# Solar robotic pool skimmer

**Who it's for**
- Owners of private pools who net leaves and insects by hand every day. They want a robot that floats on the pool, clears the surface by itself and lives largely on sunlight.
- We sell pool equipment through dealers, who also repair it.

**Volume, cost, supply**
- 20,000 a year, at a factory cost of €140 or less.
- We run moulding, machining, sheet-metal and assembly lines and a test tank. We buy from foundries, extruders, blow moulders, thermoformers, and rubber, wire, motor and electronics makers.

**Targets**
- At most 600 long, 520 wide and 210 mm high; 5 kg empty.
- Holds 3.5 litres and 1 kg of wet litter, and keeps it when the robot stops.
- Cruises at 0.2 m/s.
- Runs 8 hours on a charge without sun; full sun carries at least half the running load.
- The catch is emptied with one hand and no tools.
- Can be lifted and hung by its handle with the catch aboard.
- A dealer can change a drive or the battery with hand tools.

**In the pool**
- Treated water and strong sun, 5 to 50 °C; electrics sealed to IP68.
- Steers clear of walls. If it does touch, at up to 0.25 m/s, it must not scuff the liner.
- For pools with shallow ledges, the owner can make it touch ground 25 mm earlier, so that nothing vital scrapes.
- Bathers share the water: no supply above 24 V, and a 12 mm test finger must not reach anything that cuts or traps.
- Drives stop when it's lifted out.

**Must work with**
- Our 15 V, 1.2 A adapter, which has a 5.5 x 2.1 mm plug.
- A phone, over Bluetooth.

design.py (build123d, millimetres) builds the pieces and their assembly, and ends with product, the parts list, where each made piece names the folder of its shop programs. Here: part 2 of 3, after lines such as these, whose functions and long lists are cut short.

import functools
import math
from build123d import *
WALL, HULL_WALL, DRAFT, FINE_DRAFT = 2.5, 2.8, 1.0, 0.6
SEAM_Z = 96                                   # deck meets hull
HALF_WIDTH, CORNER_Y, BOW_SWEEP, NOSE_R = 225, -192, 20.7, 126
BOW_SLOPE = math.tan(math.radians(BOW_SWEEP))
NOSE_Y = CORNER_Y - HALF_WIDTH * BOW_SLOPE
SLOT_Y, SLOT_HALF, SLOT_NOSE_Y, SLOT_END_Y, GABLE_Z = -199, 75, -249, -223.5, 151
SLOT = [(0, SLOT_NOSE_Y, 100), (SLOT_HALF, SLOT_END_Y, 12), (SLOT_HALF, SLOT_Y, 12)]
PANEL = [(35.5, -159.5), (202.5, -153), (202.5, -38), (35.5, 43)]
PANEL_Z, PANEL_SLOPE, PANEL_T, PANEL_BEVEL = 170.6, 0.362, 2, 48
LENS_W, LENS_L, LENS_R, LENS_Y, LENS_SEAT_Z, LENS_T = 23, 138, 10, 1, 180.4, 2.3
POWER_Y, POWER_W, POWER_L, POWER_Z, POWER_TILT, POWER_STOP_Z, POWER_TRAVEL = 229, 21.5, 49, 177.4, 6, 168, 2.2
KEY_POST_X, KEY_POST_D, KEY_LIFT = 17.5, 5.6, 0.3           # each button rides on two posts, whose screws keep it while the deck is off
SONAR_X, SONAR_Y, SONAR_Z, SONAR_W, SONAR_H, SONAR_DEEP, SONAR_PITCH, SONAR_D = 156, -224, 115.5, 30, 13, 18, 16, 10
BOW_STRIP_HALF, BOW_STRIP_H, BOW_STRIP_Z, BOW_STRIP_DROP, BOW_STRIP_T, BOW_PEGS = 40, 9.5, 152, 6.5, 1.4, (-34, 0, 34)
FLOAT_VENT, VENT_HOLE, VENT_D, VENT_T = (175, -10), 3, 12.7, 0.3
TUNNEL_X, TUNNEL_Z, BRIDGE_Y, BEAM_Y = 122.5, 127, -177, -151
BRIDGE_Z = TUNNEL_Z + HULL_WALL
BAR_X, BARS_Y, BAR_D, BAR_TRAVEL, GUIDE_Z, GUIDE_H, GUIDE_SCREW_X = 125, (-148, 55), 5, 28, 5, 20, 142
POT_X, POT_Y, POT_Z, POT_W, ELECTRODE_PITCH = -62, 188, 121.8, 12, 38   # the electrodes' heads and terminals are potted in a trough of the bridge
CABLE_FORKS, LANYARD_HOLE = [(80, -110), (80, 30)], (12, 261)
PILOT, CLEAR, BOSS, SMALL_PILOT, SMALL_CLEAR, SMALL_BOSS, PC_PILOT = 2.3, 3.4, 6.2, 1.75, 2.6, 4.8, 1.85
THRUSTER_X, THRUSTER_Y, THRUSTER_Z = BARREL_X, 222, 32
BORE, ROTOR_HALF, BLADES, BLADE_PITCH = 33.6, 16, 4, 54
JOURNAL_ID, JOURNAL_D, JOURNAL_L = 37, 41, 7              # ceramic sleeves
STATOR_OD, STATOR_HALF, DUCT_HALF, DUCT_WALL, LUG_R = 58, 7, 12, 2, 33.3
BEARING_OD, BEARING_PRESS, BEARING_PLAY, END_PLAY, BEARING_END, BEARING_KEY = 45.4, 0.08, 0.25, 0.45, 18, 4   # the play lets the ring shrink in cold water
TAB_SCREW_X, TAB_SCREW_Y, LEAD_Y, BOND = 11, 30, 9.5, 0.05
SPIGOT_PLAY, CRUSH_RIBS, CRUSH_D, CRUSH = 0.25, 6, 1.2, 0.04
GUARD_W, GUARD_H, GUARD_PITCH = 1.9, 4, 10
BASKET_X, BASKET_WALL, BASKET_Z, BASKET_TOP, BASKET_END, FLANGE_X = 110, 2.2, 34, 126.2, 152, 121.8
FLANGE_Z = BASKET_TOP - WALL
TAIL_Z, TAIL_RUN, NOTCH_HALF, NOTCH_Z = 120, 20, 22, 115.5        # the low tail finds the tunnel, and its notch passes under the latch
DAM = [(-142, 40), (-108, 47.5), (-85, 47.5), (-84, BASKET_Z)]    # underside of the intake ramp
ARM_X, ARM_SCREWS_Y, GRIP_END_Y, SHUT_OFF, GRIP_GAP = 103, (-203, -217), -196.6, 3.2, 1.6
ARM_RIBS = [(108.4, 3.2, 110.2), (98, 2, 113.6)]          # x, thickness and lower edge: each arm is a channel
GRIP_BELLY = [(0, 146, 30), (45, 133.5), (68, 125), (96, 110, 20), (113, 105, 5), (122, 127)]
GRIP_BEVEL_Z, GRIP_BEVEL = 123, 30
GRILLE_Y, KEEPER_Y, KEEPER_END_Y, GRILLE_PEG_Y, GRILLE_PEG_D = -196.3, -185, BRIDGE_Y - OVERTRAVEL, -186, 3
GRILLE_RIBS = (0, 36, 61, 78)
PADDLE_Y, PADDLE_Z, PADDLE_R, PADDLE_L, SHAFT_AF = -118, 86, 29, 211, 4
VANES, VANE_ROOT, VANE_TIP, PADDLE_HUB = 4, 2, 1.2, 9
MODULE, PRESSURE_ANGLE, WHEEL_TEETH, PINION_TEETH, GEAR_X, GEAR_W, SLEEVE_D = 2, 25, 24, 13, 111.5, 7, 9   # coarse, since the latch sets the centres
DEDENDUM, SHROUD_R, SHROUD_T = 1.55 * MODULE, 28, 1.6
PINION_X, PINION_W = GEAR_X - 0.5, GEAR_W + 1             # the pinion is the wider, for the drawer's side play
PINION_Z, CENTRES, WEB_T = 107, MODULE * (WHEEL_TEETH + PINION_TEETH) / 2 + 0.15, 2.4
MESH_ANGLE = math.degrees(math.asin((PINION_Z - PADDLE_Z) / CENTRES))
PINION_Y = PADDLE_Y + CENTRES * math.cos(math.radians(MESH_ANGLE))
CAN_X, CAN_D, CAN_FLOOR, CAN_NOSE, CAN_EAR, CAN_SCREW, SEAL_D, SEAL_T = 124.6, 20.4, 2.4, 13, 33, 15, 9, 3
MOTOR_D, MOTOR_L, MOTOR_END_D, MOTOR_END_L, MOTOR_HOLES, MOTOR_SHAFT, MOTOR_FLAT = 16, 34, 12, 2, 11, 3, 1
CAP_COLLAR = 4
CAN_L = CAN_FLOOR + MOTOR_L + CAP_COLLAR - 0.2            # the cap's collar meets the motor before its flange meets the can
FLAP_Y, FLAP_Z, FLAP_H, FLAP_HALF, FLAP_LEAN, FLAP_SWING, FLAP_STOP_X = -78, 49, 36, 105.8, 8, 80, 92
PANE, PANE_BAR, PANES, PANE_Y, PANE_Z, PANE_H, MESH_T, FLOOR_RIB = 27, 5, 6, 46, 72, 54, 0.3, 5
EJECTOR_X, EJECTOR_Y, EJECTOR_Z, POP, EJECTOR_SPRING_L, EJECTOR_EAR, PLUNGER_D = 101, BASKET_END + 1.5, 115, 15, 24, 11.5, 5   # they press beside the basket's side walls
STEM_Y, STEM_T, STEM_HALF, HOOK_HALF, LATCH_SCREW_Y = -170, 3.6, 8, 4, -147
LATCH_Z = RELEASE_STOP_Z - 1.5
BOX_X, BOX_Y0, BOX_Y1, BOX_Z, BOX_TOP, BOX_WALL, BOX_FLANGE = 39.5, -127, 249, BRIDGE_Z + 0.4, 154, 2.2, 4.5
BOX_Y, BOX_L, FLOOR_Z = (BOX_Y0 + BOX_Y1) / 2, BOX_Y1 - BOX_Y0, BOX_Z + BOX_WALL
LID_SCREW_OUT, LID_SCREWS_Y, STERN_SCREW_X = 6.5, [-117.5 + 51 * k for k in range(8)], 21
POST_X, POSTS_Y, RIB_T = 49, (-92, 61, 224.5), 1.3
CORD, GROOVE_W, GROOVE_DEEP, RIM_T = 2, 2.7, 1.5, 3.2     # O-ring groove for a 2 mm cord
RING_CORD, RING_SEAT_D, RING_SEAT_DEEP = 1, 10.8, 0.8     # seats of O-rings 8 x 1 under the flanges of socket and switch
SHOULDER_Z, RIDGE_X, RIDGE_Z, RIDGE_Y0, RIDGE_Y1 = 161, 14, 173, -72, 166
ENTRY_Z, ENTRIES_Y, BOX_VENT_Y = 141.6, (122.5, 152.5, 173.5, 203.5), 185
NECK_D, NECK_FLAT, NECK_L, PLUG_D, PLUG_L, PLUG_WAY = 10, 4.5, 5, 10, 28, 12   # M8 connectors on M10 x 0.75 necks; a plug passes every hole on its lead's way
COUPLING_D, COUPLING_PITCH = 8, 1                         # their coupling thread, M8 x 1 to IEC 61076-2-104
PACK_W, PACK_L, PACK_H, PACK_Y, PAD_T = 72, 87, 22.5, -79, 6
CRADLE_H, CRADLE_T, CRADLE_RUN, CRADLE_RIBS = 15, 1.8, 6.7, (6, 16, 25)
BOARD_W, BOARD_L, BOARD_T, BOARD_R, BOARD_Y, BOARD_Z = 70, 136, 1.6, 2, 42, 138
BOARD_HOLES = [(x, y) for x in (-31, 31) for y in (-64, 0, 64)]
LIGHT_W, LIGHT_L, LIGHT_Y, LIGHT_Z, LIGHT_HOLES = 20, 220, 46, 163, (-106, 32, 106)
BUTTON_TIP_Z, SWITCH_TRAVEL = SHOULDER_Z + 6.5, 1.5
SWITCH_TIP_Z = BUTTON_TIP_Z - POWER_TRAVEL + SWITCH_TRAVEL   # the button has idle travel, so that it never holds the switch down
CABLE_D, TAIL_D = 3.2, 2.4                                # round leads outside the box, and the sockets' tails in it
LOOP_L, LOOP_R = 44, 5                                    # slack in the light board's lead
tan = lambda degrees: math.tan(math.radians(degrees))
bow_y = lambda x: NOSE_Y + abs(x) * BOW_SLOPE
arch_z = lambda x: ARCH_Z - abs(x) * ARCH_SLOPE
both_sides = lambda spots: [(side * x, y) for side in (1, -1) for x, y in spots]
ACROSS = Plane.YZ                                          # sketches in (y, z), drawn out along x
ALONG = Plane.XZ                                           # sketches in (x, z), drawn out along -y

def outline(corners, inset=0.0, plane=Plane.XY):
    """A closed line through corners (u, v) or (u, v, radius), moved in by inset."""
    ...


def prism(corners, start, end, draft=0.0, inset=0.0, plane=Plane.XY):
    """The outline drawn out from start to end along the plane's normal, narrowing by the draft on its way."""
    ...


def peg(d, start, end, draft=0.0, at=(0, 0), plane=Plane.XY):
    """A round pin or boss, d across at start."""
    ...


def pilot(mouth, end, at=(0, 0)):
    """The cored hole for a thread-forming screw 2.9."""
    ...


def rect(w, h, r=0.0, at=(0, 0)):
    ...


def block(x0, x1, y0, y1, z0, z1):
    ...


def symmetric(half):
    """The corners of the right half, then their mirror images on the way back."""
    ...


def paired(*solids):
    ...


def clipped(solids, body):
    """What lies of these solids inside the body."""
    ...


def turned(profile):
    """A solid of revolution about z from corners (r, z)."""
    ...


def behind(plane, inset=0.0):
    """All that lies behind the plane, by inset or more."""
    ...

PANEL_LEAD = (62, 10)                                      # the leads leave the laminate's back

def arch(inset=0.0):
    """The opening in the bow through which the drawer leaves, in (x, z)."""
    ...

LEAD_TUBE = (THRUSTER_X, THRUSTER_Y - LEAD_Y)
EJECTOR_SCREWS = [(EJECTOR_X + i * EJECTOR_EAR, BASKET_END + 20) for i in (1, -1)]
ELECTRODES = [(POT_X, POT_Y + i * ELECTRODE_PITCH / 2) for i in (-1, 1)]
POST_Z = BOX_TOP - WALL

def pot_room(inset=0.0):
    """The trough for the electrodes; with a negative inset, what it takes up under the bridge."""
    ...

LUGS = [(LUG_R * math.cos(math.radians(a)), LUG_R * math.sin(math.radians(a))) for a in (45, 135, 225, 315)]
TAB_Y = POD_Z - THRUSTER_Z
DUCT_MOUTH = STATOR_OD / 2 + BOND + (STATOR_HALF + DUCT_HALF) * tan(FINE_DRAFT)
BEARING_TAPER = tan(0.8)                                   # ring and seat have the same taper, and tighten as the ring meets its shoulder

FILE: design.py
def make_thruster_cover():
    """Carries a bearing ring and the finger guard, and hangs the thruster under the shoulder. z = 0 lies on the duct."""
    seat, rim, end, screw = (BEARING_OD - BEARING_PRESS) / 2, STATOR_OD / 2, BEARING_END - DUCT_HALF, TAB_SCREW_Y - DUCT_HALF
    with BuildPart() as cover:
        with BuildSketch():
            Circle(rim + DUCT_WALL + 0.2)
            with Locations(*LUGS):
                Circle(3.6)
            with Locations((0, TAB_Y - 5)):
                Rectangle(2 * TAB_SCREW_X + 10, 10)
        extrude(amount=WALL)
        add(turned([(0, -2), (seat + 2, -2), (seat + 2.1, 0), (seat + 2.1, WALL), (seat + 1.9, end + 2.2, 1.5), (0, end + 2.2)]))
        # The spigot, which its crush ribs centre in the duct
        add(turned([(rim - 1.6, 0), (rim - 1.5, -2), (rim - 0.3, -2), (DUCT_MOUTH - SPIGOT_PLAY, -1.4), (DUCT_MOUTH - SPIGOT_PLAY, 0)]).cut(block(-4, 4, 0, 50, -5, 0)))
        with PolarLocations(DUCT_MOUTH + CRUSH - CRUSH_D / 2, CRUSH_RIBS):
            add(peg(CRUSH_D, 0, -1.8, 3))
        add(turned([(0, -2), (seat + 0.4, -2), (seat + (end + 1.4) * BEARING_TAPER, -1.4), (seat, end), (BORE / 2 + 0.4, end), (BORE / 2 + 1.2, end + 2.2), (0, end + 2.2)]), mode=Mode.SUBTRACT)
        add(prism(rect(BEARING_KEY + 0.4, 6, at=(0, -seat - 1)), 0, -3, -3), mode=Mode.SUBTRACT)
        # The guard's bars
        bars = [rect(GUARD_W, 2 * BORE, at=(k * GUARD_PITCH, 0)) for k in (-1, 0, 1)] + [rect(2 * BORE, GUARD_W)]
        add([prism(bar, end, end + GUARD_H, DRAFT) & peg(2 * seat, end, end + GUARD_H, 15) for bar in bars])
        # The tab with its two gussets
        lean = tan(FINE_DRAFT)
        tab = prism([(TAB_Y, 0), (TAB_Y, screw + 4.5), (TAB_Y - WALL + 4.5 * lean, screw + 4.5), (TAB_Y - WALL - screw * lean, 0)], -20, 20, plane=ACROSS)
        add(tab & prism(rect(2 * TAB_SCREW_X + 10, 100), 0, screw + 5, DRAFT))
        gusset = prism([(TAB_Y - 1, 0), (TAB_Y - 1, screw + 2), (seat + 1, end), (seat + 1, 0)], -10, 10, plane=ACROSS)
        add([gusset & prism(rect(1.7, 100, at=(x, 0)), 0, screw + 5, FINE_DRAFT) for x in (-4, 4)])
        add([peg(CLEAR, 0, WALL, at=at) for at in LUGS] + [peg(CLEAR, -TAB_Y, -TAB_Y + 4, at=(x, screw), plane=ALONG) for x in (-TAB_SCREW_X, TAB_SCREW_X)], mode=Mode.SUBTRACT)
    return cover.part


def make_bearing_ring():
    """A water-lubricated journal and thrust bearing, with grooves that flush it. It is pressed into its cover, and a key stops it turning."""
    bore, thrust, start = JOURNAL_D / 2 + BEARING_PLAY, ROTOR_HALF + END_PLAY, DUCT_HALF - 2
    with BuildPart() as ring:
        add(turned([(bore + 0.3, start), (BEARING_OD / 2 + (BEARING_END - start - 0.6) * BEARING_TAPER, start), (BEARING_OD / 2, BEARING_END - 0.6), (BEARING_OD / 2 - 0.3, BEARING_END), (BORE / 2 + 0.3, BEARING_END),
                    (BORE / 2 + 0.3, thrust), (bore - 0.04, thrust), (bore + 0.04, start + 0.5)]))
        add(prism(rect(BEARING_KEY, 3, at=(0, -BEARING_OD / 2 - 0.5)), start, DUCT_HALF - 0.3, 3))
        with PolarLocations(bore - 0.3, 4, 45):
            add(peg(2, start, thrust + 0.4, DRAFT), mode=Mode.SUBTRACT)
    return ring.part


# ================================================================ Paddle drive; z is the axis
def gear_outline(teeth, backlash=0.15):
    """Involute teeth, run out to points so that they find one another as the drawer shuts; the first one points along x."""
    pitch = MODULE * teeth / 2
    base, root = pitch * math.cos(math.radians(PRESSURE_ANGLE)), pitch - DEDENDUM
    involute = lambda r: math.sqrt(max(r * r / base ** 2 - 1, 0)) - math.acos(min(base / r, 1))
    half = lambda r: (math.pi * MODULE / 2 - backlash) / (2 * pitch) + involute(pitch) - involute(r)
    spot = lambda r, a: Vector(r * math.cos(a), r * math.sin(a))
    tip = next(r for r in (pitch + 0.01 * k for k in range(400)) if half(r) <= 0)
    foot, step, edges = max(base, root + 0.2), 2 * math.pi / teeth, []
    for k in range(teeth):
        rise, fall = ([*(spot(r, k * step + side * half(r)) for r in (foot, pitch)), spot(tip, k * step)] for side in (-1, 1))
        before, after, onward = (spot(root, k * step + a) for a in (-half(foot) - 0.1 / root, half(foot) + 0.1 / root, step - half(foot) - 0.1 / root))
        edges += [Edge.make_line(before, rise[0]), Edge.make_three_point_arc(*rise), Edge.make_three_point_arc(*fall[::-1]), Edge.make_line(fall[0], after), Edge.make_line(after, onward)]
    return Face(Wire(edges))


def hexagon(across_flats):
    return [(across_flats / math.sqrt(3) * math.cos(k * math.pi / 3), across_flats / math.sqrt(3) * math.sin(k * math.pi / 3)) for k in range(6)]


def flatted(d, start, end):
    return peg(d, start, end) & block(-5, d / 2 - MOTOR_SHAFT / 2 + MOTOR_FLAT, -5, 5, start, end)


def hexagon_mouth(z, way):
    """The lead-in of a hexagon bore."""
    return peg(SHAFT_AF + 1.8, z, z + way, 45)


SLEEVE_L = GEAR_X - PADDLE_L / 2 - 0.45


def gear(teeth, width, hub):
    """A wheel with its web in the middle."""
    rim, dish = MODULE * teeth / 2 - DEDENDUM - 2, (width - WEB_T) / 2
    with BuildPart() as wheel:
        extrude(gear_outline(teeth), amount=width, dir=(0, 0, 1))
        add([turned([(hub / 2, z), (rim, z), (rim - 0.1, z + way * dish), (hub / 2 + 0.1, z + way * dish)]) for z, way in ((0, 1), (width, -1))], mode=Mode.SUBTRACT)
    return wheel.part


def make_paddle_gear():
    with BuildPart() as wheel:
        add(gear(WHEEL_TEETH, GEAR_W, SLEEVE_D + 2))
        add(turned([(0, 0), (SLEEVE_D / 2, 0), (SLEEVE_D / 2 - 0.05, 0.5 - SLEEVE_L), (SLEEVE_D / 2 - 0.5, -SLEEVE_L), (0, -SLEEVE_L)]))
        add([prism(hexagon(SHAFT_AF + 0.15), GEAR_W, -SLEEVE_L, -FINE_DRAFT), hexagon_mouth(-SLEEVE_L, 1)], mode=Mode.SUBTRACT)
    return wheel.part


RETAINER_Z = (PINION_W - WEB_T) / 2


def make_paddle_pinion():
    """It lies between the end of the shaft's flat and a push-on retainer on its web."""
    with BuildPart() as wheel:
        add(gear(PINION_TEETH, PINION_W, 7.5))
        add([flatted(MOTOR_SHAFT - 0.06, 0, PINION_W), peg(12, 0, RETAINER_Z)], mode=Mode.SUBTRACT)
    return wheel.part


def make_paddle_journal():
    with BuildPart() as journal:
        add(turned([(0, 2), (6.5, 2), (6.5, 0), (SLEEVE_D / 2, 0), (SLEEVE_D / 2 - 0.05, 0.5 - SLEEVE_L), (SLEEVE_D / 2 - 0.5, -SLEEVE_L), (0, -SLEEVE_L)]))
        add([prism(hexagon(SHAFT_AF + 0.15), -SLEEVE_L, 2), hexagon_mouth(-SLEEVE_L, 1)], mode=Mode.SUBTRACT)
    return journal.part


CLIP_GROOVE, CLIP_T, CLIP_SLOT, SHAFT_END, SHAFT_CHAMFER = 3.2, 0.6, 0.65, 1.3, 0.5      # DIN 6799 3.2
CLIPS_X = (-GEAR_X - 2.1 - CLIP_SLOT, GEAR_X + GEAR_W + 0.1)
SHAFT_FROM, SHAFT_TO = CLIPS_X[0] - SHAFT_END, CLIPS_X[1] + CLIP_SLOT + SHAFT_END


def make_paddle_shaft():
    with BuildPart() as shaft:
        with BuildSketch(Plane.XY.offset(SHAFT_FROM)):
            RegularPolygon(SHAFT_AF / 2, 6, major_radius=False)
        extrude(amount=SHAFT_TO - SHAFT_FROM)
        r = SHAFT_AF / 2 - 0.1
        add(turned([(0, SHAFT_FROM), (r, SHAFT_FROM), (r + SHAFT_CHAMFER, SHAFT_FROM + SHAFT_CHAMFER), (r + SHAFT_CHAMFER, SHAFT_TO - SHAFT_CHAMFER), (r, SHAFT_TO), (0, SHAFT_TO)]), mode=Mode.INTERSECT)
        add([turned(rect(2, CLIP_SLOT, at=(CLIP_GROOVE / 2 + 1, z + CLIP_SLOT / 2))) for z in CLIPS_X], mode=Mode.SUBTRACT)
    return shaft.part


def paddle_section():
    """The corners of the hub and its tapered vanes."""
    hub = PADDLE_HUB / 2
    vane = [(hub, -VANE_ROOT / 2), (PADDLE_R - 0.4, -VANE_TIP / 2), (PADDLE_R, 0.4 - VANE_TIP / 2), (PADDLE_R, VANE_TIP / 2 - 0.4), (PADDLE_R - 0.4, VANE_TIP / 2), (hub, VANE_ROOT / 2)]
    return [tuple(Vector(x, y).rotate(Axis.Z, 360 * (k + 0.5) / VANES))[:2] for k in range(VANES) for x, y in vane]


PADDLE_BORE = hexagon(SHAFT_AF + 0.1)


def make_paddle():
    """One length of soft extrusion, open from end to end; its vanes bend over a twig with about 1 N."""
    with BuildPart() as paddle:
        with BuildSketch():
            Polygon(*paddle_section(), align=None)
            Polygon(*PADDLE_BORE, align=None, mode=Mode.SUBTRACT)
        extrude(amount=PADDLE_L / 2, both=True)
    return paddle.part


CAN_BORE = MOTOR_D + 0.06
CAN_MOUTH = CAN_BORE + 2 * (CAN_L - CAN_FLOOR) * tan(0.8)


def make_motor_can():
    """The gearmotor's dry room. Its nose pilots in the hull's wall and holds the lip seal; the bore's foot centres the motor on it, and two pegs take the torque."""
    with BuildPart() as can:
        add([peg(CAN_D, CAN_EAR, end, 0.8) for end in (0, CAN_L)])
        add(turned([(0, 0), (CAN_NOSE / 2, 0), (CAN_NOSE / 2, 0.5 - SEAL_T), (CAN_NOSE / 2 - 0.5, -SEAL_T), (0, -SEAL_T)]))
        ears = prism(rect(2 * CAN_SCREW + 9, 9, 4, (0, CAN_EAR)), -1, WALL + 1, plane=ALONG)
        add([ears & prism(rect(60, WALL + 0.06, at=(0, -WALL / 2)), CAN_EAR, CAN_EAR + way * 5, FINE_DRAFT) for way in (1, -1)])
        add(turned([(0, CAN_FLOOR), (CAN_BORE / 2, CAN_FLOOR), (CAN_MOUTH / 2, CAN_L), (0, CAN_L)]), mode=Mode.SUBTRACT)
        add([peg(SEAL_D - 0.25, CAN_FLOOR - SEAL_T, CAN_FLOOR), peg(MOTOR_SHAFT + 1, -SEAL_T, 0), *paired(peg(CLEAR, -1, WALL + 1, at=(CAN_SCREW, CAN_EAR), plane=ALONG))], mode=Mode.SUBTRACT)
        add(paired(peg(1.5, CAN_FLOOR, CAN_FLOOR + 2, 2, (MOTOR_HOLES / 2, 0))))
    return can.part


def make_motor_cap():
    """Bonded in; its collar centres the motor's end and holds it down, and the lead is potted in its nipple."""
    r, plug, bore, lead = CAN_D / 2 - 0.1, CAN_MOUTH / 2 - BOND, MOTOR_END_D / 2 + 0.05, CABLE_D / 2 + 0.15
    with BuildPart() as cap:
        add(turned([(lead, 0), (bore - 0.05, 0), (bore, 0.4 - CAP_COLLAR), (bore + 0.4, -CAP_COLLAR), (plug - 0.4, -CAP_COLLAR), (plug - 0.04, 0.4 - CAP_COLLAR), (plug, 0),
                    (r, 0), (r - 0.1, 2), (lead + 1.5, 2), (lead + 1.4, 5), (lead, 5)]))
    return cap.part


# ================================================================ Drawer
GRIP_PLAN = symmetric([(0, NOSE_Y, NOSE_R), (130, bow_y(130)), (130, -170)])
GRIP_TOP, GRIP_INSET = 170, 0.7
PANE_STEPS = [(k - (PANES - 1) / 2) * (PANE + PANE_BAR) for k in range(PANES)]
MESH_L = PANES * (PANE + PANE_BAR) + PANE_BAR
wall_in = lambda z: (BASKET_TOP - z) * tan(DRAFT)
strip_z = lambda x: BOW_STRIP_Z - BOW_STRIP_DROP * (x / BOW_STRIP_HALF) ** 2
flap_plane = lambda swing: Plane((0, FLAP_Y, FLAP_Z), x_dir=(1, 0, 0), z_dir=(0, math.sin(math.radians(swing - FLAP_LEAN)), math.cos(math.radians(swing - FLAP_LEAN))))
FLAP_T, FLAP_PIN, FOAM_L, FOAM_H, FOAM_T, FOAM_Z = 2, 3, 170, 8, 5, 20
GRIP_END = Plane((0, GRIP_END_Y, 146), z_dir=(0, 1, -tan(SHUT_OFF)))
CHEEK = [(GRILLE_Y + 15.7, BASKET_TOP + 1), (GRILLE_Y + 16.5, ARM_RIBS[0][2]), (DAM[0][0] - 12, 94), (DAM[0][0] + 1, 30), (200, 30), (200, BASKET_TOP + 1)]


def grip_front(inset):
    return prism(GRIP_PLAN, GRIP_TOP, 95, DRAFT, GRIP_INSET + inset)


@functools.cache
def grip_body(inset):
    """The chin under the deck's handle; with an inset, the hollow in it."""
    bevel = Plane((0, NOSE_Y + 1.6, GRIP_BEVEL_Z), z_dir=Vector(BOW_SLOPE, -1, 0).normalized() - Vector(0, 0, tan(GRIP_BEVEL)))
    with BuildPart() as body:
        add(grip_front(inset))
        add(prism(symmetric([*GRIP_BELLY, (GRIP_BELLY[-1][0] + 0.8, GRIP_TOP + 10)]), 160, 300, 0, inset, ALONG), mode=Mode.INTERSECT)
        for side in paired(behind(bevel, inset)):
            add(side, mode=Mode.INTERSECT)
        add(prism(symmetric([*SLOT[:2], (SLOT_HALF, -150)]), GRIP_TOP + 1, 95, -DRAFT, 0.2 - inset), mode=Mode.SUBTRACT)
    return body.part.solid()


def bow_peg_holes():
    return [peg(4, -bow_y(x) - 16, 300, at=(x, strip_z(x)), plane=ALONG) & block(-60, 60, -300, bow_y(max(abs(x), 24)) + 7, 0, 200) for x in BOW_PEGS]


def make_basket_grip():
    with BuildPart() as grip:
        add(grip_body(0))
        add(grip_body(WALL), mode=Mode.SUBTRACT)
        # Bosses for the basket's arms
        spots = both_sides([(ARM_X, y) for y in ARM_SCREWS_Y])
        add(clipped([peg(BOSS, FLANGE_Z, 95, -FINE_DRAFT, at) for at in spots], grip_body(WALL / 2)))
        add([pilot(FLANGE_Z, FLANGE_Z - 11, at) for at in spots] + bow_peg_holes(), mode=Mode.SUBTRACT)
        add(prism(arch(GRIP_GAP), 160, 300, plane=ALONG), mode=Mode.INTERSECT)
        add(behind(GRIP_END), mode=Mode.INTERSECT)
    return grip.part


def make_bow_strip():
    with BuildPart() as strip:
        with BuildSketch(ALONG.offset(240)):
            with BuildLine(mode=Mode.PRIVATE) as spine:
                ThreePointArc(*((x, strip_z(x)) for x in (-BOW_STRIP_HALF, 0, BOW_STRIP_HALF)))
            SlotArc(spine.wire(), BOW_STRIP_H)
        extrude(amount=40)
        add(grip_front(-BOW_STRIP_T).cut(grip_front(0)), mode=Mode.INTERSECT)
        # Barbed pegs
        for x in BOW_PEGS:
            face = NOSE_Y + NOSE_R * (math.hypot(1, BOW_SLOPE) - math.sqrt(1 - (x / NOSE_R) ** 2)) + GRIP_INSET + 0.3
            barb = WALL + 0.2 + abs(x) * 0.02
            add(Plane((x, face, strip_z(x)), z_dir=(0, 1, 0)) * turned([(0, -0.8), (1.95, -0.8), (1.95, barb), (2.35, barb), (1.5, barb + 2.2), (0, barb + 2.2)]))
    return strip.part


def grille_slots():
    return paired(*(prism(rect(b - a - 4, 4.5, 1.5, ((a + b) / 2, z)), -GRILLE_Y - 3, -GRILLE_Y + 60, plane=ALONG)
                    for a, b in zip(GRILLE_RIBS, GRILLE_RIBS[1:]) for z in (133.5, 142.5) if z + 5 < arch_z(b - 2)))


def make_mouth_grille():
    """The black slotted bridge behind the handle; its foot is the latch's keeper and the drawer's stop."""
    top = BASKET_TOP + WALL
    with BuildPart() as grille:
        add(prism(symmetric([(BASKET_X, KEEPER_END_Y, 3), (BASKET_X, ARM_SCREWS_Y[0] - 5, 3), (ARM_X - 6, ARM_SCREWS_Y[0] - 5, 3), (ARM_X - 6, GRILLE_Y, 1)]), BASKET_TOP, top))
        add(prism(rect(180, WALL, at=(0, GRILLE_Y + WALL / 2)), top, GABLE_Z - GRIP_GAP, FINE_DRAFT) & prism(arch(GRIP_GAP + 0.2), 160, 300, plane=ALONG))
        # Gussets, the latch's window with its lead-in, screw holes, and slots for the basket's pegs
        gusset = prism([(GRILLE_Y + 1, top), (KEEPER_END_Y - 1, top), (GRILLE_Y + 1, top + 14)], -80, 80, plane=ACROSS)
        add(paired(*(gusset & prism(rect(1.5, 40, at=(x, GRILLE_Y)), top, top + 15, FINE_DRAFT) for x in GRILLE_RIBS[1:3])))
        add([block(-HOOK_HALF - 1.2, HOOK_HALF + 1.2, GRILLE_Y + WALL + 0.6, KEEPER_Y, BASKET_TOP, top), *(peg(CLEAR, BASKET_TOP, top, at=(i * ARM_X, ARM_SCREWS_Y[0])) for i in (1, -1)),
             prism([(KEEPER_END_Y - 1, BASKET_TOP), (KEEPER_END_Y, BASKET_TOP), (KEEPER_END_Y, BASKET_TOP + 0.8)], -6, 6, plane=ACROSS), *grille_slots(),
             *paired(prism(rect(GRILLE_PEG_D + 1.5, GRILLE_PEG_D + 0.15, GRILLE_PEG_D / 2, (ARM_X, GRILLE_PEG_Y)), BASKET_TOP, top))], mode=Mode.SUBTRACT)
    return grille.part


def basket_body(inset):
    """The basket's outside; with an inset, the room in it, which is open ahead and above."""
    walls = prism(rect(2 * BASKET_X, 420, 5, (0, BASKET_END - 210)), BASKET_TOP + inset, 20, DRAFT, inset - inset * tan(DRAFT))
    return walls & prism([(-280, DAM[0][1]), *((y, z, 3) for y, z in DAM), (200, BASKET_Z), (200, 200), (-280, 200)], -120, 120, 0, inset, ACROSS)


def gear_shroud():
    """A trough round the wheel, out to the float's wall: the water that the teeth dip into carries no litter."""
    reach, at = TUNNEL_X + 0.5, (PADDLE_Y, PADDLE_Z)
    ring = peg(2 * (SHROUD_R + SHROUD_T), reach, BASKET_X - 2, -FINE_DRAFT, at, ACROSS).cut(peg(2 * SHROUD_R, reach, BASKET_X - 2, FINE_DRAFT, at, ACROSS))
    over = prism([(PADDLE_Y, PADDLE_Z + 3), (PADDLE_Y + 40, PADDLE_Z + 3), (PADDLE_Y + 40, PADDLE_Z + 40), (PADDLE_Y - 32, PADDLE_Z + 40)], BASKET_X - 3, reach, -DRAFT, plane=ACROSS)
    return ring.cut(over, block(FLANGE_X, reach, -200, 0, SEAM_Z - 5, BASKET_TOP))


def over_tail():
    """What is left off the top of the basket's tail, and its notch."""
    slope = prism([(BASKET_END - TAIL_RUN, BASKET_TOP), (BASKET_END - 5, TAIL_Z), (BASKET_END + 60, TAIL_Z), (BASKET_END + 60, BASKET_TOP)], -200, 200, plane=ACROSS)
    return slope.fuse(prism(rect(2 * NOTCH_HALF, 10, at=(0, BASKET_END)), NOTCH_Z, BASKET_TOP, -5))


def make_basket():
    tail = BASKET_END - TAIL_RUN
    with BuildPart() as basket:
        add(basket_body(0) & prism(CHEEK, -120, 120, plane=ACROSS))
        # Bearing pads, and the wheel's shroud
        add([*paired(peg(SLEEVE_D + 6, BASKET_X - 2, GEAR_X - 0.3, 3, (PADDLE_Y, PADDLE_Z), ACROSS)), gear_shroud()])
        add(basket_body(BASKET_WALL), mode=Mode.SUBTRACT)
        # Flanges that ride on the hull's lips, and the arms that carry the grip and locate the grille
        nose = ARM_SCREWS_Y[1] - 5
        add(paired(prism([(BASKET_X - 1.5, tail - 2), (BASKET_X + 1, tail - 2), (FLANGE_X, tail - 24), (FLANGE_X, GRILLE_Y + 2, 2), (BASKET_X + 1, GRILLE_Y), (BASKET_X + 1, nose, 2),
                          (ARM_X - 6.5, nose, 2), (ARM_X - 6.5, KEEPER_END_Y, 2), (BASKET_X - 1.5, KEEPER_END_Y)], FLANGE_Z, BASKET_TOP),
                   *(prism(rect(thick, KEEPER_END_Y - nose - 3, at=(x, (KEEPER_END_Y + nose + 1) / 2)), FLANGE_Z, edge, FINE_DRAFT) for x, thick, edge in ARM_RIBS),
                   peg(GRILLE_PEG_D, BASKET_TOP, BASKET_TOP + 2.2, at=(ARM_X, GRILLE_PEG_Y))))
        add(over_tail(), mode=Mode.SUBTRACT)
        # The flap's stops, shut and open
        shut, laid = (flap_plane(swing) for swing in (0, FLAP_SWING))
        add(paired(prism(rect(1.6, 8, at=(FLAP_STOP_X, FLAP_Y - 5)), FLAP_Z + 14, BASKET_Z + 1, -FINE_DRAFT).cut(shut * block(-120, 120, -FLAP_T / 2 - 0.03, 30, -20, 40)) & basket_body(BASKET_WALL / 2),
                   prism(rect(1.6, 8, at=(FLAP_STOP_X, FLAP_Y + 15)), FLAP_Z + 10, BASKET_Z + 1, -FINE_DRAFT).cut(laid * block(-120, 120, -30, FLAP_T / 2 + 0.03, -20, 40))))
        # Ribs under the floor's bars, and a boss for the sprue where they cross
        bars = [step + (PANE + PANE_BAR) / 2 for step in PANE_STEPS[:-1]]
        ribs = [rect(2 * BASKET_X - 6, 1.5, at=(0, PANE_Y + y)) for y in bars] + [rect(1.5, BASKET_END - FLAP_Y - 4, at=(x, (BASKET_END + FLAP_Y) / 2 - 2)) for x in bars]
        add([*(prism(rib, BASKET_Z + 0.5, BASKET_Z - FLOOR_RIB, DRAFT) for rib in ribs), peg(4.8, BASKET_Z + 0.5, BASKET_Z - FLOOR_RIB, DRAFT, (0, PANE_Y))])
        # Mesh windows in floor, sides and end
        windows = [prism(rect(PANE, PANE, 3, (x, PANE_Y + y)), BASKET_Z - 1, BASKET_Z + 3) for x in PANE_STEPS for y in PANE_STEPS]
        windows += paired(*(prism(rect(PANE, PANE_H, 3, (PANE_Y + y, PANE_Z)), BASKET_X - 5, BASKET_X + 1, plane=ACROSS) for y in PANE_STEPS))
        windows += [prism(rect(PANE, PANE_H, 3, (x, PANE_Z)), -BASKET_END - 1, 5 - BASKET_END, plane=ALONG) for x in PANE_STEPS]
        windows += paired(peg(SLEEVE_D + 0.4, BASKET_X - 4, GEAR_X, at=(PADDLE_Y, PADDLE_Z), plane=ACROSS), peg(FLAP_PIN + 0.4, BASKET_X - 4, GEAR_X, at=(FLAP_Y, FLAP_Z), plane=ACROSS))
        windows += [peg(CLEAR, FLANGE_Z, BASKET_TOP, at=at) for at in both_sides([(ARM_X, y) for y in ARM_SCREWS_Y])]
        add(windows, mode=Mode.SUBTRACT)
    return basket.part


def mesh(height):
    with BuildPart() as cloth:
        with BuildSketch():
            RectangleRounded(MESH_L, height, 3)
        extrude(amount=MESH_T)
    return cloth.part


def make_floor_mesh():
    return mesh(MESH_L)


def make_wall_mesh():
    return mesh(PANE_H + 2 * PANE_BAR)


def make_weir_flap():
    """Hinged on the x axis, and standing along z."""
    with BuildPart() as flap:
        add(prism(rect(2 * FLAP_HALF, FLAP_H, 2, (0, FLAP_H / 2)), -FLAP_T / 2, FLAP_T / 2, plane=ALONG))
        add(paired(peg(FLAP_PIN + 3, FLAP_HALF - 10, FLAP_HALF, plane=ACROSS)))
        add(prism(rect(2 * FLAP_HALF - 6, 1.4, at=(0, FLAP_H - 1.5)), -FLAP_T / 2, -FLAP_T / 2 - 3, DRAFT, plane=ALONG))
        add(paired(peg(FLAP_PIN - 0.04, FLAP_HALF - 8.2, FLAP_HALF, plane=ACROSS)), mode=Mode.SUBTRACT)
    return flap.part


def make_flap_float():
    """Closed-cell foam, just enough to raise the flap at rest: from 0.12 m/s the water lays its edge under the surface."""
    with BuildPart() as foam:
        with BuildSketch():
            RectangleRounded(FOAM_L, FOAM_H, 3)
        extrude(amount=FOAM_T)
    return foam.part


def make_latch():
    """The stem under the release button, with the hook that holds the drawer."""
    fore, aft, under, arm = STEM_Y - STEM_T / 2, STEM_Y + STEM_T / 2, BASKET_TOP - 4.2, BASKET_TOP - 0.4
    stem = [(fore, under), (aft, under), (aft, LATCH_Z, 0.8), (LATCH_SCREW_Y + 4.5, LATCH_Z), (LATCH_SCREW_Y + 4.5, LATCH_Z + 2.6), (fore - 2, LATCH_Z + 2.6), (fore - 2, LATCH_Z), (fore, LATCH_Z)]
    hook = [(KEEPER_Y - 7, under), (STEM_Y, under), (STEM_Y, arm + 3), (fore, arm + 3), (fore - 2, arm), (KEEPER_Y - 0.1, arm), (KEEPER_Y - 0.1, arm + 3.2), (KEEPER_Y - 1.1, arm + 3.2), (KEEPER_Y - 7, under + 2.4)]
    with BuildPart() as latch:
        add(paired(prism(stem, 0, STEM_HALF, FINE_DRAFT, plane=ACROSS)))
        add(paired(prism(hook, 0, HOOK_HALF, FINE_DRAFT, plane=ACROSS)))
        add(peg(CLEAR, LATCH_Z - 1, LATCH_Z + 3, at=(0, LATCH_SCREW_Y)), mode=Mode.SUBTRACT)
    return latch.part


PLUNGER_Y = BASKET_END - wall_in(EJECTOR_Z)
PLUNGER_NOSE, COLLAR_D, COLLAR_T, PLUNGER_TAIL = POP + WALL + round(EJECTOR_Y - PLUNGER_Y, 1), 8.6, 2, EJECTOR_SPRING_L - 2.5
TROUGH_L = POP + COLLAR_T + EJECTOR_SPRING_L
SEAT_R = PLUNGER_D / 2 + 0.2
PLUNGER_SLOT = symmetric([(SEAT_R - 0.1, -SEAT_R, SEAT_R - 0.05), (SEAT_R - 0.1 + 20 * tan(3), 20 - SEAT_R)])


def make_ejector_housing():
    """A trough that a rib of the bridge closes, with its nose at y = 0."""
    top, middle, bore = TUNNEL_Z - EJECTOR_Z, WALL + TROUGH_L / 2, COLLAR_D + 0.7
    with BuildPart() as housing:
        add(prism(rect(bore + 4, TROUGH_L + 2 * WALL, 2, (0, middle)), top, -bore / 2 - 2, FINE_DRAFT))
        add(prism(rect(2 * EJECTOR_EAR + 8, 9, 4, (0, EJECTOR_SCREWS[0][1] - EJECTOR_Y)), top - WALL, top))
        add(prism(rect(bore, TROUGH_L + 2 * top * tan(FINE_DRAFT), 0.5, (0, middle)), top, -bore / 2 + 0.15, FINE_DRAFT), mode=Mode.SUBTRACT)
        add([prism(PLUNGER_SLOT, 1, -WALL - 1, plane=ALONG),
             *(peg(CLEAR, 0, top, at=(x - EJECTOR_X, y - EJECTOR_Y)) for x, y in EJECTOR_SCREWS)], mode=Mode.SUBTRACT)
    return housing.part


def make_ejector_plunger():
    """z = 0 is the tip."""
    r, back, end = PLUNGER_D / 2, PLUNGER_NOSE + COLLAR_T, PLUNGER_NOSE + COLLAR_T + PLUNGER_TAIL
    with BuildPart() as plunger:
        add(turned([(0, 0), (r, 0, 0.5), (r, PLUNGER_NOSE), (COLLAR_D / 2, PLUNGER_NOSE, 0.3), (COLLAR_D / 2, back, 0.3), (r, back), (r, end, 0.5), (0, end)]))
    return plunger.part


# ================================================================ Dry box
BOX_PLAN = rect(2 * BOX_X, BOX_L, 7, (0, BOX_Y))
RIDGE_PLAN = rect(2 * RIDGE_X, RIDGE_Y1 - RIDGE_Y0, 5, (0, (RIDGE_Y0 + RIDGE_Y1) / 2))
LID_SCREWS = both_sides([(BOX_X + LID_SCREW_OUT, y) for y in LID_SCREWS_Y]) + [(0, BOX_Y0 - LID_SCREW_OUT), *both_sides([(STERN_SCREW_X, BOX_Y1 + LID_SCREW_OUT)])]
BOX_POSTS = both_sides([(POST_X, y) for y in POSTS_Y])
GROOVE_INSET, SOCKET_D, SWITCH_D, NUT_AF = 0.6, 8, 8, 13   # M8 socket and switch


def box_wall(x, y, way):
    """The plane of the box's outside at the height of its sockets."""
    return Plane(Vector(x, y, ENTRY_Z) - Vector(*way, 0) * (BOX_TOP - ENTRY_Z) * tan(FINE_DRAFT), x_dir=(-way[1], way[0], 0), z_dir=(*way, -tan(FINE_DRAFT)))


ENTRY_PLANES = [box_wall(side * BOX_X, y, (side, 0)) for side in (1, -1) for y in ENTRIES_Y]
SOCKET_PLANE = box_wall(0, BOX_Y1, (0, 1))


def neck(play, start, end, plane=Plane.XY):
    """A lead socket's neck, with the flat that keeps it from turning."""
    return peg(NECK_D + 2 * play, start, end, plane=plane) & prism(rect(20, 20, at=(0, NECK_FLAT + play - 10)), start, end, plane=plane)


def at_ears(*solids):
    """The solids at each lid screw, with their x pointing away from the box."""
    return [Pos(x, y) * Rot(0, 0, 90 - math.copysign(90, x) if abs(x) > BOX_X else math.copysign(90, y)) * solid for x, y in LID_SCREWS for solid in solids]


def box_rim(z, thickness, ears):
    with BuildPart() as rim:
        with BuildSketch(Plane.XY.offset(z)):
            add(Face(outline(BOX_PLAN, -BOX_FLANGE)))
            for x, y in ears:
                beside = abs(x) > BOX_X
                with Locations((x - math.copysign(3, x), y) if beside else (x, y - math.copysign(3, y))):
                    RectangleRounded(14, 9, 4, rotation=0 if beside else 90)
        extrude(amount=thickness)
    return rim.part


def make_dry_box():
    fore, aft, top = PACK_Y - PACK_L / 2 - 0.4, PACK_Y + PACK_L / 2 + 0.4, FLOOR_Z + CRADLE_H
    with BuildPart() as box:
        add([prism(BOX_PLAN, BOX_TOP, BOX_Z, FINE_DRAFT), box_rim(POST_Z, WALL, LID_SCREWS + BOX_POSTS)])
        # Bosses for the lid's screws, each tied to the wall
        add(at_ears(peg(BOSS, POST_Z, BOX_TOP - 9, DRAFT), prism(rect(LID_SCREW_OUT, RIB_T + 0.2, at=(-LID_SCREW_OUT / 2 - 1.5, 0)), POST_Z, BOX_TOP - 9, DRAFT)))
        add(prism(BOX_PLAN, BOX_TOP, FLOOR_Z, FINE_DRAFT, BOX_WALL), mode=Mode.SUBTRACT)
        # The battery's cradle: buttresses ahead, ribs beside it, and a gusseted bulkhead that bears it in a fall
        gusset = prism([(aft + 1, FLOOR_Z), (aft + CRADLE_T + CRADLE_RUN, FLOOR_Z), (aft + CRADLE_T + CRADLE_RUN - 0.2, FLOOR_Z + 3), (aft + CRADLE_T, top), (aft + 1, top)], -BOX_X, BOX_X, plane=ACROSS)
        add(prism(rect(2 * BOX_X - BOX_WALL, CRADLE_T, at=(0, aft + CRADLE_T / 2)), FLOOR_Z, top, FINE_DRAFT))
        add(paired(*(gusset & prism(rect(RIB_T + 0.2, 40, at=(x, aft)), FLOOR_Z, top, FINE_DRAFT) for x in CRADLE_RIBS),
                   *(prism(rect(RIB_T + 0.2, 3, at=(x, fore - 1.5)), FLOOR_Z, top, FINE_DRAFT) for x in CRADLE_RIBS),
                   *(prism(rect(2, RIB_T, at=(PACK_W / 2 + 1.25, PACK_Y + i * 25)), FLOOR_Z + 14, FLOOR_Z, -FINE_DRAFT) for i in (1, -1))))
        # A trap for the charge socket's nut, and the main board's bosses
        add(paired(prism(rect(RIB_T, 5.5, at=(NUT_AF / 2 + 0.25 + RIB_T / 2, BOX_Y1 - BOX_WALL - 2)), ENTRY_Z + 5, FLOOR_Z, -FINE_DRAFT)))
        add([peg(SMALL_BOSS, BOARD_Z, FLOOR_Z, -DRAFT, (x, BOARD_Y + y)) for x, y in BOARD_HOLES])
        add([*(peg(SMALL_PILOT, BOARD_Z, FLOOR_Z, at=(x, BOARD_Y + y)) for x, y in BOARD_HOLES), *(pilot(BOX_TOP, BOX_TOP - 9, at) for at in LID_SCREWS),
             *(peg(CLEAR, POST_Z, BOX_TOP, at=at) for at in BOX_POSTS), *(neck(0.1, -3, 1, plane) for plane in ENTRY_PLANES),
             peg(SOCKET_D + 0.2, -3, 1, plane=SOCKET_PLANE), peg(RING_SEAT_D, -RING_SEAT_DEEP, 1, plane=SOCKET_PLANE)], mode=Mode.SUBTRACT)
    return box.part


def lid_room():
    return prism(BOX_PLAN, BOX_TOP, SHOULDER_Z - BOX_WALL, 2, BOX_WALL).fuse(prism(RIDGE_PLAN, SHOULDER_Z - 3, RIDGE_Z - 2, 2, 2))

def make_dry_box_lid():
    """Clear, so that the lamps shine through its ridge."""
    with BuildPart() as lid:
        add([box_rim(BOX_TOP, RIM_T, LID_SCREWS), prism(BOX_PLAN, BOX_TOP, SHOULDER_Z, 2), prism(RIDGE_PLAN, SHOULDER_Z - 3, RIDGE_Z, 2)])
        # Two gussets at each ear carry the screw's pull to the wall
        root, foot = -LID_SCREW_OUT - 1, BOX_TOP + RIM_T
        gusset = prism([(root, foot), (1.5, foot), (1.5, foot + 0.6), (root + 1, SHOULDER_Z - 0.2), (root, SHOULDER_Z - 0.2)], -5, 5, plane=ALONG)
        add(at_ears(*(gusset & prism(rect(30, RIB_T, at=(0, i * 3.7)), foot, SHOULDER_Z, DRAFT) for i in (1, -1))))
        add(paired(peg(KEY_POST_D, POWER_STOP_Z + KEY_LIFT, SHOULDER_Z - 1, -FINE_DRAFT, (KEY_POST_X, POWER_Y))))
        add([lid_room(), *paired(peg(PILOT + 0.1, POWER_STOP_Z + KEY_LIFT, SHOULDER_Z, FINE_DRAFT, (KEY_POST_X, POWER_Y))), peg(VENT_HOLE, BOX_TOP, SHOULDER_Z, at=(0, BOX_VENT_Y))], mode=Mode.SUBTRACT)
        add(prism(BOX_PLAN, BOX_TOP, BOX_TOP + GROOVE_DEEP, 0, GROOVE_INSET - GROOVE_W).cut(prism(BOX_PLAN, BOX_TOP, BOX_TOP + GROOVE_DEEP, 0, GROOVE_INSET)), mode=Mode.SUBTRACT)
        add([peg(SMALL_BOSS, LIGHT_Z + BOARD_T, RIDGE_Z - 1, -DRAFT, (0, LIGHT_Y + y)) for y in LIGHT_HOLES])
        add([*(peg(PC_PILOT, LIGHT_Z + BOARD_T, RIDGE_Z - 2.4, at=(0, LIGHT_Y + y)) for y in LIGHT_HOLES), *(peg(CLEAR, BOX_TOP, BOX_TOP + RIM_T, at=at) for at in LID_SCREWS),
             peg(SWITCH_D + 0.2, BOX_TOP, SHOULDER_Z, at=(0, POWER_Y)), peg(RING_SEAT_D, SHOULDER_Z - RING_SEAT_DEEP, SHOULDER_Z, at=(0, POWER_Y))], mode=Mode.SUBTRACT)
    return lid.part


def make_battery_pad():
    with BuildPart() as pad:
        with BuildSketch():
            RectangleRounded(PACK_W - 12, 40, 4)
        extrude(amount=PAD_T)
    return pad.part


CAP_EYE = -8.6


def make_socket_cap():
    """Plugs the 5.5 x 2.1 socket; z = 0 lies on its face. The tab stands upright between finger and thumb, and the eye takes a lanyard."""
    with BuildPart() as cap:
        add(turned([(0, 0), (1.3, 0), (1.3, -5), (2.6, -5), (3.05, -4.2), (3.05, 0), (6.5, 0), (6.5, 2.5, 1), (0, 2.5)]))
        add([prism(rect(2.6, 10, 1.2), 2.5, 16.5, 1.5), prism(rect(4.6, 8, 2.2, (0, CAP_EYE + 1.7)), 0, 1.5, 2)])
        add(peg(1.6, 0, 1.5, at=(0, CAP_EYE)), mode=Mode.SUBTRACT)
    return cap.part


def circuit_board(width, length, holes):
    with BuildPart() as board:
        with BuildSketch():
            RectangleRounded(width, length, BOARD_R)
            with Locations(*holes):
                Circle(SMALL_CLEAR / 2, mode=Mode.SUBTRACT)
        extrude(amount=BOARD_T)
    return board.part


def make_main_board():
    return circuit_board(BOARD_W, BOARD_L, BOARD_HOLES)


def make_light_board():
    return circuit_board(LIGHT_W, LIGHT_L, [(0, y) for y in LIGHT_HOLES])


# ================================================================ Coil springs: wire, outside, active coils, free and fitted length
RELEASE_SPRING = (0.8, 10.4, 10, 50, LATCH_Z - BRIDGE_Z)
POWER_SPRING = (0.8, 15, 3, 19.5, BUTTON_TIP_Z + 3 - SHOULDER_Z)
EJECTOR_SPRING = (0.6, 8.2, 16, 56, EJECTOR_SPRING_L)


def tube(outside, inside, start, end):
    with BuildPart() as ring:
        with BuildSketch(Plane.XY.offset(start)):
            Circle(outside / 2)
            Circle(inside / 2, mode=Mode.SUBTRACT)
        extrude(amount=end - start)
    return ring.part


coil = lambda wire, outside, coils, free, fitted: tube(outside, outside - 2 * wire, 0, fitted)


def make_release_spring():
    return coil(*RELEASE_SPRING)


def make_power_spring():
    return coil(*POWER_SPRING)


def make_ejector_spring():
    return coil(*EJECTOR_SPRING)


# ================================================================ Bought parts
TERMINAL_T, SONAR_L = 0.8, 16.4
TERMINALS = [Pos(x, y, POT_Z) * Rot(0, 0, turn) for (x, y), turn in zip(ELECTRODES, (0, 180))]


def pan_screw(d, length, head, height, point):
    with BuildPart() as screw:
        tip = [(0, -length), (0.1 * d, -length), (d / 2, point - length)] if point else [(0, -length), (d / 2, -length)]
        add(turned([*tip, (d / 2, 0), (head / 2, 0), (head / 2, 0.58 * height), (0.33 * head, height), (0, height)]))
        with Locations((0, 0, height)):
            for turn in (0, 90):
                Box(0.55 * head, 0.13 * head, height, rotation=(0, 0, turn), mode=Mode.SUBTRACT)
    return screw.part


def tapping_screw(d, length):
    return pan_screw(d, length, 1.9 * d, 0.83 * d, 0.8 * d)


def make_key_screw():
    """DIN 968, with its collar."""
    return tapping_screw(2.9, 6.5).fuse(peg(7.5, 0, 0.7))


def nut(d, across_flats, height):
    with BuildPart() as part:
        with BuildSketch():
            RegularPolygon(across_flats / 2, 6, major_radius=False)
            Circle(d / 2, mode=Mode.SUBTRACT)
        extrude(amount=height)
    return part.part


def dowel(d, length):
    return turned([(0, 0), (0.4 * d, 0), (d / 2, 0.1 * d), (d / 2, length - 0.1 * d), (0.4 * d, length), (0, length)])


def make_lock_nut():
    return nut(5, 8, 4.7).fuse(tube(7.5, 5, 4.7, 6.2))


def e_clip(groove, outside, thickness):
    throat, mouth = 0.4 * groove, 0.6 * groove
    return tube(outside, groove, 0, thickness).cut(prism([(0, -throat), (outside / 2 + 0.5, -mouth), (outside / 2 + 0.5, mouth), (0, throat)], 0, thickness))


def make_pinion_retainer():
    """Its fingers stand down from z = 0 and bite the shaft."""
    return peg(9.7, 0, -0.3).fuse(peg(5.5, -0.3, -1.3, 40)).cut(flatted(MOTOR_SHAFT - 0.08, -2, 1))


def make_ring_terminal():
    tongue = tube(9.5, 5.3, 0, TERMINAL_T).fuse(block(-1.5, 1.5, 4, 7, 0, TERMINAL_T))
    return tongue.fuse(prism(rect(3, 3, 1, (0, 1.5)), -6, -12, plane=ALONG)).cut(peg(1.6, -7, -12, at=(0, 1.5), plane=ALONG))


def make_water_electrode():
    return pan_screw(5, 60, 9.5, 3.7, 0)


def make_electrode_potting():
    """Poured over heads, terminals and the stripped end of the lead."""
    with BuildPart() as resin:
        add(pot_room() & block(-100, 0, 100, 300, POT_Z, BRIDGE_Z - 0.5))
        add([place * part for place in TERMINALS for part in (make_ring_terminal(), Pos(0, 0, TERMINAL_T) * make_water_electrode())], mode=Mode.SUBTRACT)
    return resin.part.solids().sort_by(SortBy.VOLUME)[-1]


def make_lead_socket():
    """Its flange, with a seal in its face, bears on the inside of the wall."""
    with BuildPart() as socket:
        add([neck(0, -BOX_WALL, NECK_L), turned([(0, -BOX_WALL), (6.5, -BOX_WALL), (6.5, -BOX_WALL - 3), (4.5, -BOX_WALL - 3), (4.5, -12), (0, -12)])])
        add(peg(COUPLING_D, -1, NECK_L), mode=Mode.SUBTRACT)
    return socket.part


def make_lead_plug():
    """Moulded on its lead; z = 0 lies on the wall."""
    r = PLUG_D / 2
    return turned([(0, 0), (COUPLING_D / 2, 0), (COUPLING_D / 2, NECK_L), (r, NECK_L), (r, NECK_L + 16), (3, NECK_L + PLUG_L), (0, NECK_L + PLUG_L)])


def make_vent_patch():
    return peg(VENT_D, 0, VENT_T)


def make_charge_socket():
    body = turned([(0, -13), (3.25, -13), (3.25, -8), (SOCKET_D / 2, -8), (SOCKET_D / 2, 0), (2.8, 0), (2.8, -8), (1, -8), (1, 0), (0, 0)])
    return body.fuse(nut(5.6, NUT_AF, 2))


def make_flange_seal():
    return Solid.make_torus((SOCKET_D + RING_CORD) / 2, RING_CORD / 2)


def make_power_switch():
    bezel = BUTTON_TIP_Z - 2.5 - POWER_TRAVEL - SHOULDER_Z
    return turned([(0, -16), (3, -16), (3, -12), (SWITCH_D / 2, -12), (SWITCH_D / 2, 0), (6, 0), (6, bezel), (2.1, bezel), (2.1, -5), (0, -5)])


def make_power_switch_plunger():
    return peg(4.06, -5 + SWITCH_TRAVEL + 0.5, SWITCH_TIP_Z - SHOULDER_Z)


def make_lid_seal():
    """A 2 mm cord in the lid's groove, as it is before the lid squeezes it."""
    with BuildPart() as seal:
        path = outline(BOX_PLAN, GROOVE_INSET - GROOVE_W / 2, Plane.XY.offset(BOX_TOP + GROOVE_DEEP / 2))
        with BuildSketch(Plane(path @ 0, z_dir=path % 0)):
            Circle(CORD / 2)
        sweep(path=path)
    return seal.part


def make_battery_pack():
    """Four 21700 cells side by side in their wrap, with the protection board."""
    with BuildPart() as pack:
        add(prism(rect(PACK_L, PACK_H, 9, (0, PACK_H / 2)), -PACK_W / 2, PACK_W / 2, plane=ACROSS))
    return pack.part


def make_gearmotor():
    with BuildPart() as motor:
        add([peg(MOTOR_D, 0, MOTOR_L), peg(MOTOR_END_D, MOTOR_L, MOTOR_L + MOTOR_END_L)])
        add([peg(MOTOR_SHAFT + 0.06, 0, 6), *paired(peg(1.6, 0, 3, at=(MOTOR_HOLES / 2, 0)))], mode=Mode.SUBTRACT)
    return motor.part


def make_gearmotor_shaft():
    """A 3 mm D shaft, ordered 16 long with a flat of 8."""
    end = PINION_X - CAN_X - CAN_FLOOR
    return peg(MOTOR_SHAFT, end + PINION_W, 5.9).fuse(flatted(MOTOR_SHAFT, end, end + PINION_W))


def make_shaft_seal():
    r = MOTOR_SHAFT / 2
    return turned([(SEAL_D / 2, 0), (SEAL_D / 2, -SEAL_T), (r + 0.6, -SEAL_T), (r - 0.15, 0.5 - SEAL_T), (r + 0.4, -SEAL_T / 2), (r - 0.15, -0.6), (r + 0.7, -0.3), (r + 1.2, 1 - SEAL_T), (SEAL_D / 2 - 0.9, 1 - SEAL_T), (SEAL_D / 2 - 0.9, 0)])


def make_sonar_module():
    """Sender and receiver, each in a rubber boot, potted in one case with their driver, amplifier and lead."""
    probe = turned([(0, 0.2), (SONAR_D / 2, 0.2, 0.5), (SONAR_D / 2, -3), (0, -3)])
    with BuildPart() as module:
        add([prism(rect(SONAR_W - 3, SONAR_H - 2.9, 4.9), -2.4, -SONAR_L), *paired(Pos(SONAR_PITCH / 2, 0) * probe)])
    return module.part


# ================================================================ Places and wiring
SIDES = (1, -1)                                            # port, starboard
SOCKETS = {"battery": (0, -61), "light": (0, 2), "adapter": (0, 62), "switch": (-2, 52), "paddle": (21.5, 22), "water": (-11, 52),      # on the main board
           "panel": (11, 62), "sonar": (21.5, 62), "thruster": (21, 52)}
LIGHT_SOCKET_Y, LAMPS_Y = 22, [LENS_Y - LIGHT_Y - 50 + 20 * k for k in range(6)]
PLUG_Z = BOARD_Z + BOARD_T


def facing(origin, z, x=None):
    return Plane(origin, z_dir=z, **({"x_dir": x} if x else {})).location


from_above = lambda x, y, z: Pos(x, y, z)
from_below = lambda x, y, z: Pos(x, y, z) * Rot(180, 0, 0)
on_axle = lambda x, y=PADDLE_Y, z=PADDLE_Z, turn=0: facing((x, y, z), (1, 0, 0), (0, 1, 0)) * Rot(0, 0, MESH_ANGLE + turn)
thruster = lambda side: facing((side * THRUSTER_X, THRUSTER_Y, THRUSTER_Z), (0, -1, 0), (1, 0, 0))
sonar = lambda side: facing((side * SONAR_X, SONAR_Y, SONAR_Z), (0, -1, 0), (1, 0, 0))
ENDS = (Rot(0, 0, 0), Rot(0, 180, 0))
BARS = [Pos(side * BAR_X, y, GUIDE_Z) * Rot(0, 0, 90 - 90 * side) for side in SIDES for y in BARS_Y]


def cable(d, finish, *points):
    """A cable through points (x, y, z), or (x, y, z, direction) where it must run straight."""
    spots, through = [Vector(p[:3]) for p in points], []
    for k, p in enumerate(points):
        legs = [(b - a).normalized() for a, b in zip(spots[max(k - 1, 0):k + 1], spots[max(k, 1):k + 2])]
        way = Vector(p[3]) if len(p) > 3 else sum(legs[1:], legs[0])
        through.append(["hull", [round(v, 2) for v in spots[k]], [round(v, 3) for v in way.normalized()]])
    return {"d": d, "finish": finish, "through": through}


def cores(d, colours, *points):
    """Single cores that run side by side, across from one another in x."""
    return [cable(d, f"{colour} rubber", *((p[0] + (k - (len(colours) - 1) / 2) * 2, *p[1:]) for p in points)) for k, colour in enumerate(colours)]


def plug(name, side=1, high=14):
    """The last stretch of a cable, down into its socket on the main board."""
    x, y = SOCKETS[name][0] * side, BOARD_Y + SOCKETS[name][1]
    return [(x, y + 10, PLUG_Z + high, (0, -1, 0)), (x, y, PLUG_Z + 1, (0, 0, -1))]


def into_plug(side, k):
    """The last stretch of a lead, into the tail of plug k on the dry box."""
    tail = BOX_X + NECK_L + PLUG_L
    return [(side * (tail + reach), ENTRIES_Y[k], ENTRY_Z - 0.4, (-side, 0, 0)) for reach in (6, -1)]


def from_socket(side, k, lane, high):
    """The first stretch of socket k's tail inside the box, turning toward the board."""
    return [(side * (BOX_X - 11.5), ENTRIES_Y[k], ENTRY_Z + 0.1, (-side, 0, 0)), *([(side * lane, ENTRIES_Y[k] - 14, high, (0, -1, 0))] if k else [])]


def light_lead():
    """Folded under the light board, so that the lid can be held open while it is plugged in."""
    start, end, high = LIGHT_Y + LIGHT_SOCKET_Y, BOARD_Y + SOCKETS["light"][1], LIGHT_Z - 2
    low, fore, down = high - 2 * LOOP_R, (0, -1, 0), (0, 0, -1)
    fold = [(0, end - LOOP_L - LOOP_R * math.sin(a), high - LOOP_R * (1 - math.cos(a)), (0, -math.cos(a), -math.sin(a))) for a in map(math.radians, range(0, 181, 45))]
    return [(0, start, LIGHT_Z - 1, down), (0, start - 10, low + 1, fore), (0, end - 10, high, fore), *fold, (0, end - 10, low, (0, 1, 0)), (0, end, PLUG_Z + 1, down)]


def harness():
    up, aft, leads = (0, 0, 1), (0, 1, 0), []
    for s in SIDES:
        x, y = s * LEAD_TUBE[0], LEAD_TUBE[1]
        leads += [cable(CABLE_D, "black rubber", (x, y + 0.5, THRUSTER_Z + STATOR_OD / 2 - 2, up), (x, y, SEAM_Z + 2, up), (s * 140, y, 126), (s * 118, y - 2, 134.5), (s * 96, ENTRIES_Y[3], 139), *into_plug(s, 3)),
                  cable(TAIL_D, "black rubber", *from_socket(s, 3, 10, 141), (s * 9, 160, 151), (s * 17, 125, 155.5), *plug("thruster", s, 16))]
        x, y = s * PANEL_LEAD[0], PANEL_LEAD[1]
        leads += [cable(CABLE_D, "black rubber", (x, y, PANEL_Z - PANEL_SLOPE * (PANEL_LEAD[0] - PANEL[0][0]) - 2.2, (0, 0, -1)), (x + s * 6, y + 14, 144), (s * 80, 60, 139), (s * 87, 90, 139), (s * 90, ENTRIES_Y[0] - 12, 140, aft), *into_plug(s, 0)),
                  cable(TAIL_D, "black rubber", *from_socket(s, 0, 0, 0), (s * 14, 115, 149.5, (-s * 0.4, -1, 0.3)), plug("panel", s)[1])]
        leads += [cable(CABLE_D, "grey rubber", (s * SONAR_X, SONAR_Y + SONAR_L - 0.5, SONAR_Z, aft), (s * (SONAR_X - 3), SONAR_Y + 36, SONAR_Z - 1), (s * 141, -174, 125), (s * 122, -167, 134.5), (s * 104, -151, 133.5),
                        *((s * x, y + way * 6, BRIDGE_Z + 2.2, aft) for x, y in CABLE_FORKS for way in (-1, 1)), (s * 102, 66, 132), (s * 106, 90, 132, aft), (s * 101, ENTRIES_Y[1] - 16, 137), *into_plug(s, 1)),
                  cable(TAIL_D, "grey rubber", *from_socket(s, 1, 17, 146), *plug("sonar", s, 11))]
    cap = CAN_X + CAN_L
    leads += [cable(CABLE_D, "black rubber", (cap - 2, PINION_Y, PINION_Z, (1, 0, 0)), (cap + 6, PINION_Y, PINION_Z, (1, 0, 0)), (cap + 17, PINION_Y + 14, 103, aft), (150, 0, 112), (132, 45, 126), (120, 66, 133), (112, 92, 132, aft),
                    (112, 140, 133, aft), (105, 165, 139.5), (92, ENTRIES_Y[2], ENTRY_Z - 0.4, (-1, 0, 0)), *into_plug(1, 2)),
              cable(TAIL_D, "black rubber", *from_socket(1, 2, 14, 141), (9, 130, 144), (7, 100, 155), *plug("paddle", 1, 15))]
    leads += [cable(1.4, "blue rubber", (x, y + way * 8, POT_Z + 1.5, (0, way, 0)), (x, POT_Y - way * 0.7, POT_Z + 6, up)) for (x, y), way in zip(ELECTRODES, (1, -1))]
    leads += [cable(CABLE_D, "blue rubber", (POT_X, POT_Y, POT_Z + 4, up), (POT_X - 12, POT_Y + 2, 139), (-90, POT_Y + 5, 139, (-1, 0, 0)), (-101, POT_Y - 4.5, 138.5, (0, -1, 0)), (-90, ENTRIES_Y[2], ENTRY_Z - 0.4, (1, 0, 0)), *into_plug(-1, 2)),
              cable(TAIL_D, "blue rubber", *from_socket(-1, 2, 14, 141), (-9, 130, 144), (-7, 116, 154), *plug("water", 1, 16))]
    leads += [*cores(1.6, ("red", "black"), (0, BOX_Y1 - 13.2, ENTRY_Z, (0, -1, 0)), (0, 215, 137), (0, 150, 140), *plug("adapter", 1, 11)),
              *cores(1.2, ("yellow", "black"), (0, POWER_Y - 3, SHOULDER_Z - 14, (0, -1, 0)), (-1.5, 190, 148), (-2, 135, 155), *plug("switch", 1, 16)),
              *cores(1.2, ("red", "blue", "orange", "white", "black"), *light_lead()),
              *cores(1.8, ("red", "black", "white"), (0, PACK_Y + PACK_L / 2 - 2, FLOOR_Z + 17, (0, 1, 0.3)), (0, BOARD_Y + SOCKETS["battery"][1] - 8, PLUG_Z + 11, aft), plug("battery")[1])]
    (x, y), eye = LANYARD_HOLE, ENTRY_Z + CAP_EYE
    lanyard = cable(1, "black rubber", (x, y, TUNNEL_Z, up), (x, y, BRIDGE_Z + 1, up), (x + 3, y + 1, BRIDGE_Z + 10), (x - 5, y + 4, eye + 1), (0, BOX_Y1 + 9, eye, (0, -1, 0)), (0, BOX_Y1 + 2, eye, (0, -1, 0)))
    lanyard["through"][-1][0] = "socket cap"
    return [*leads, lanyard]
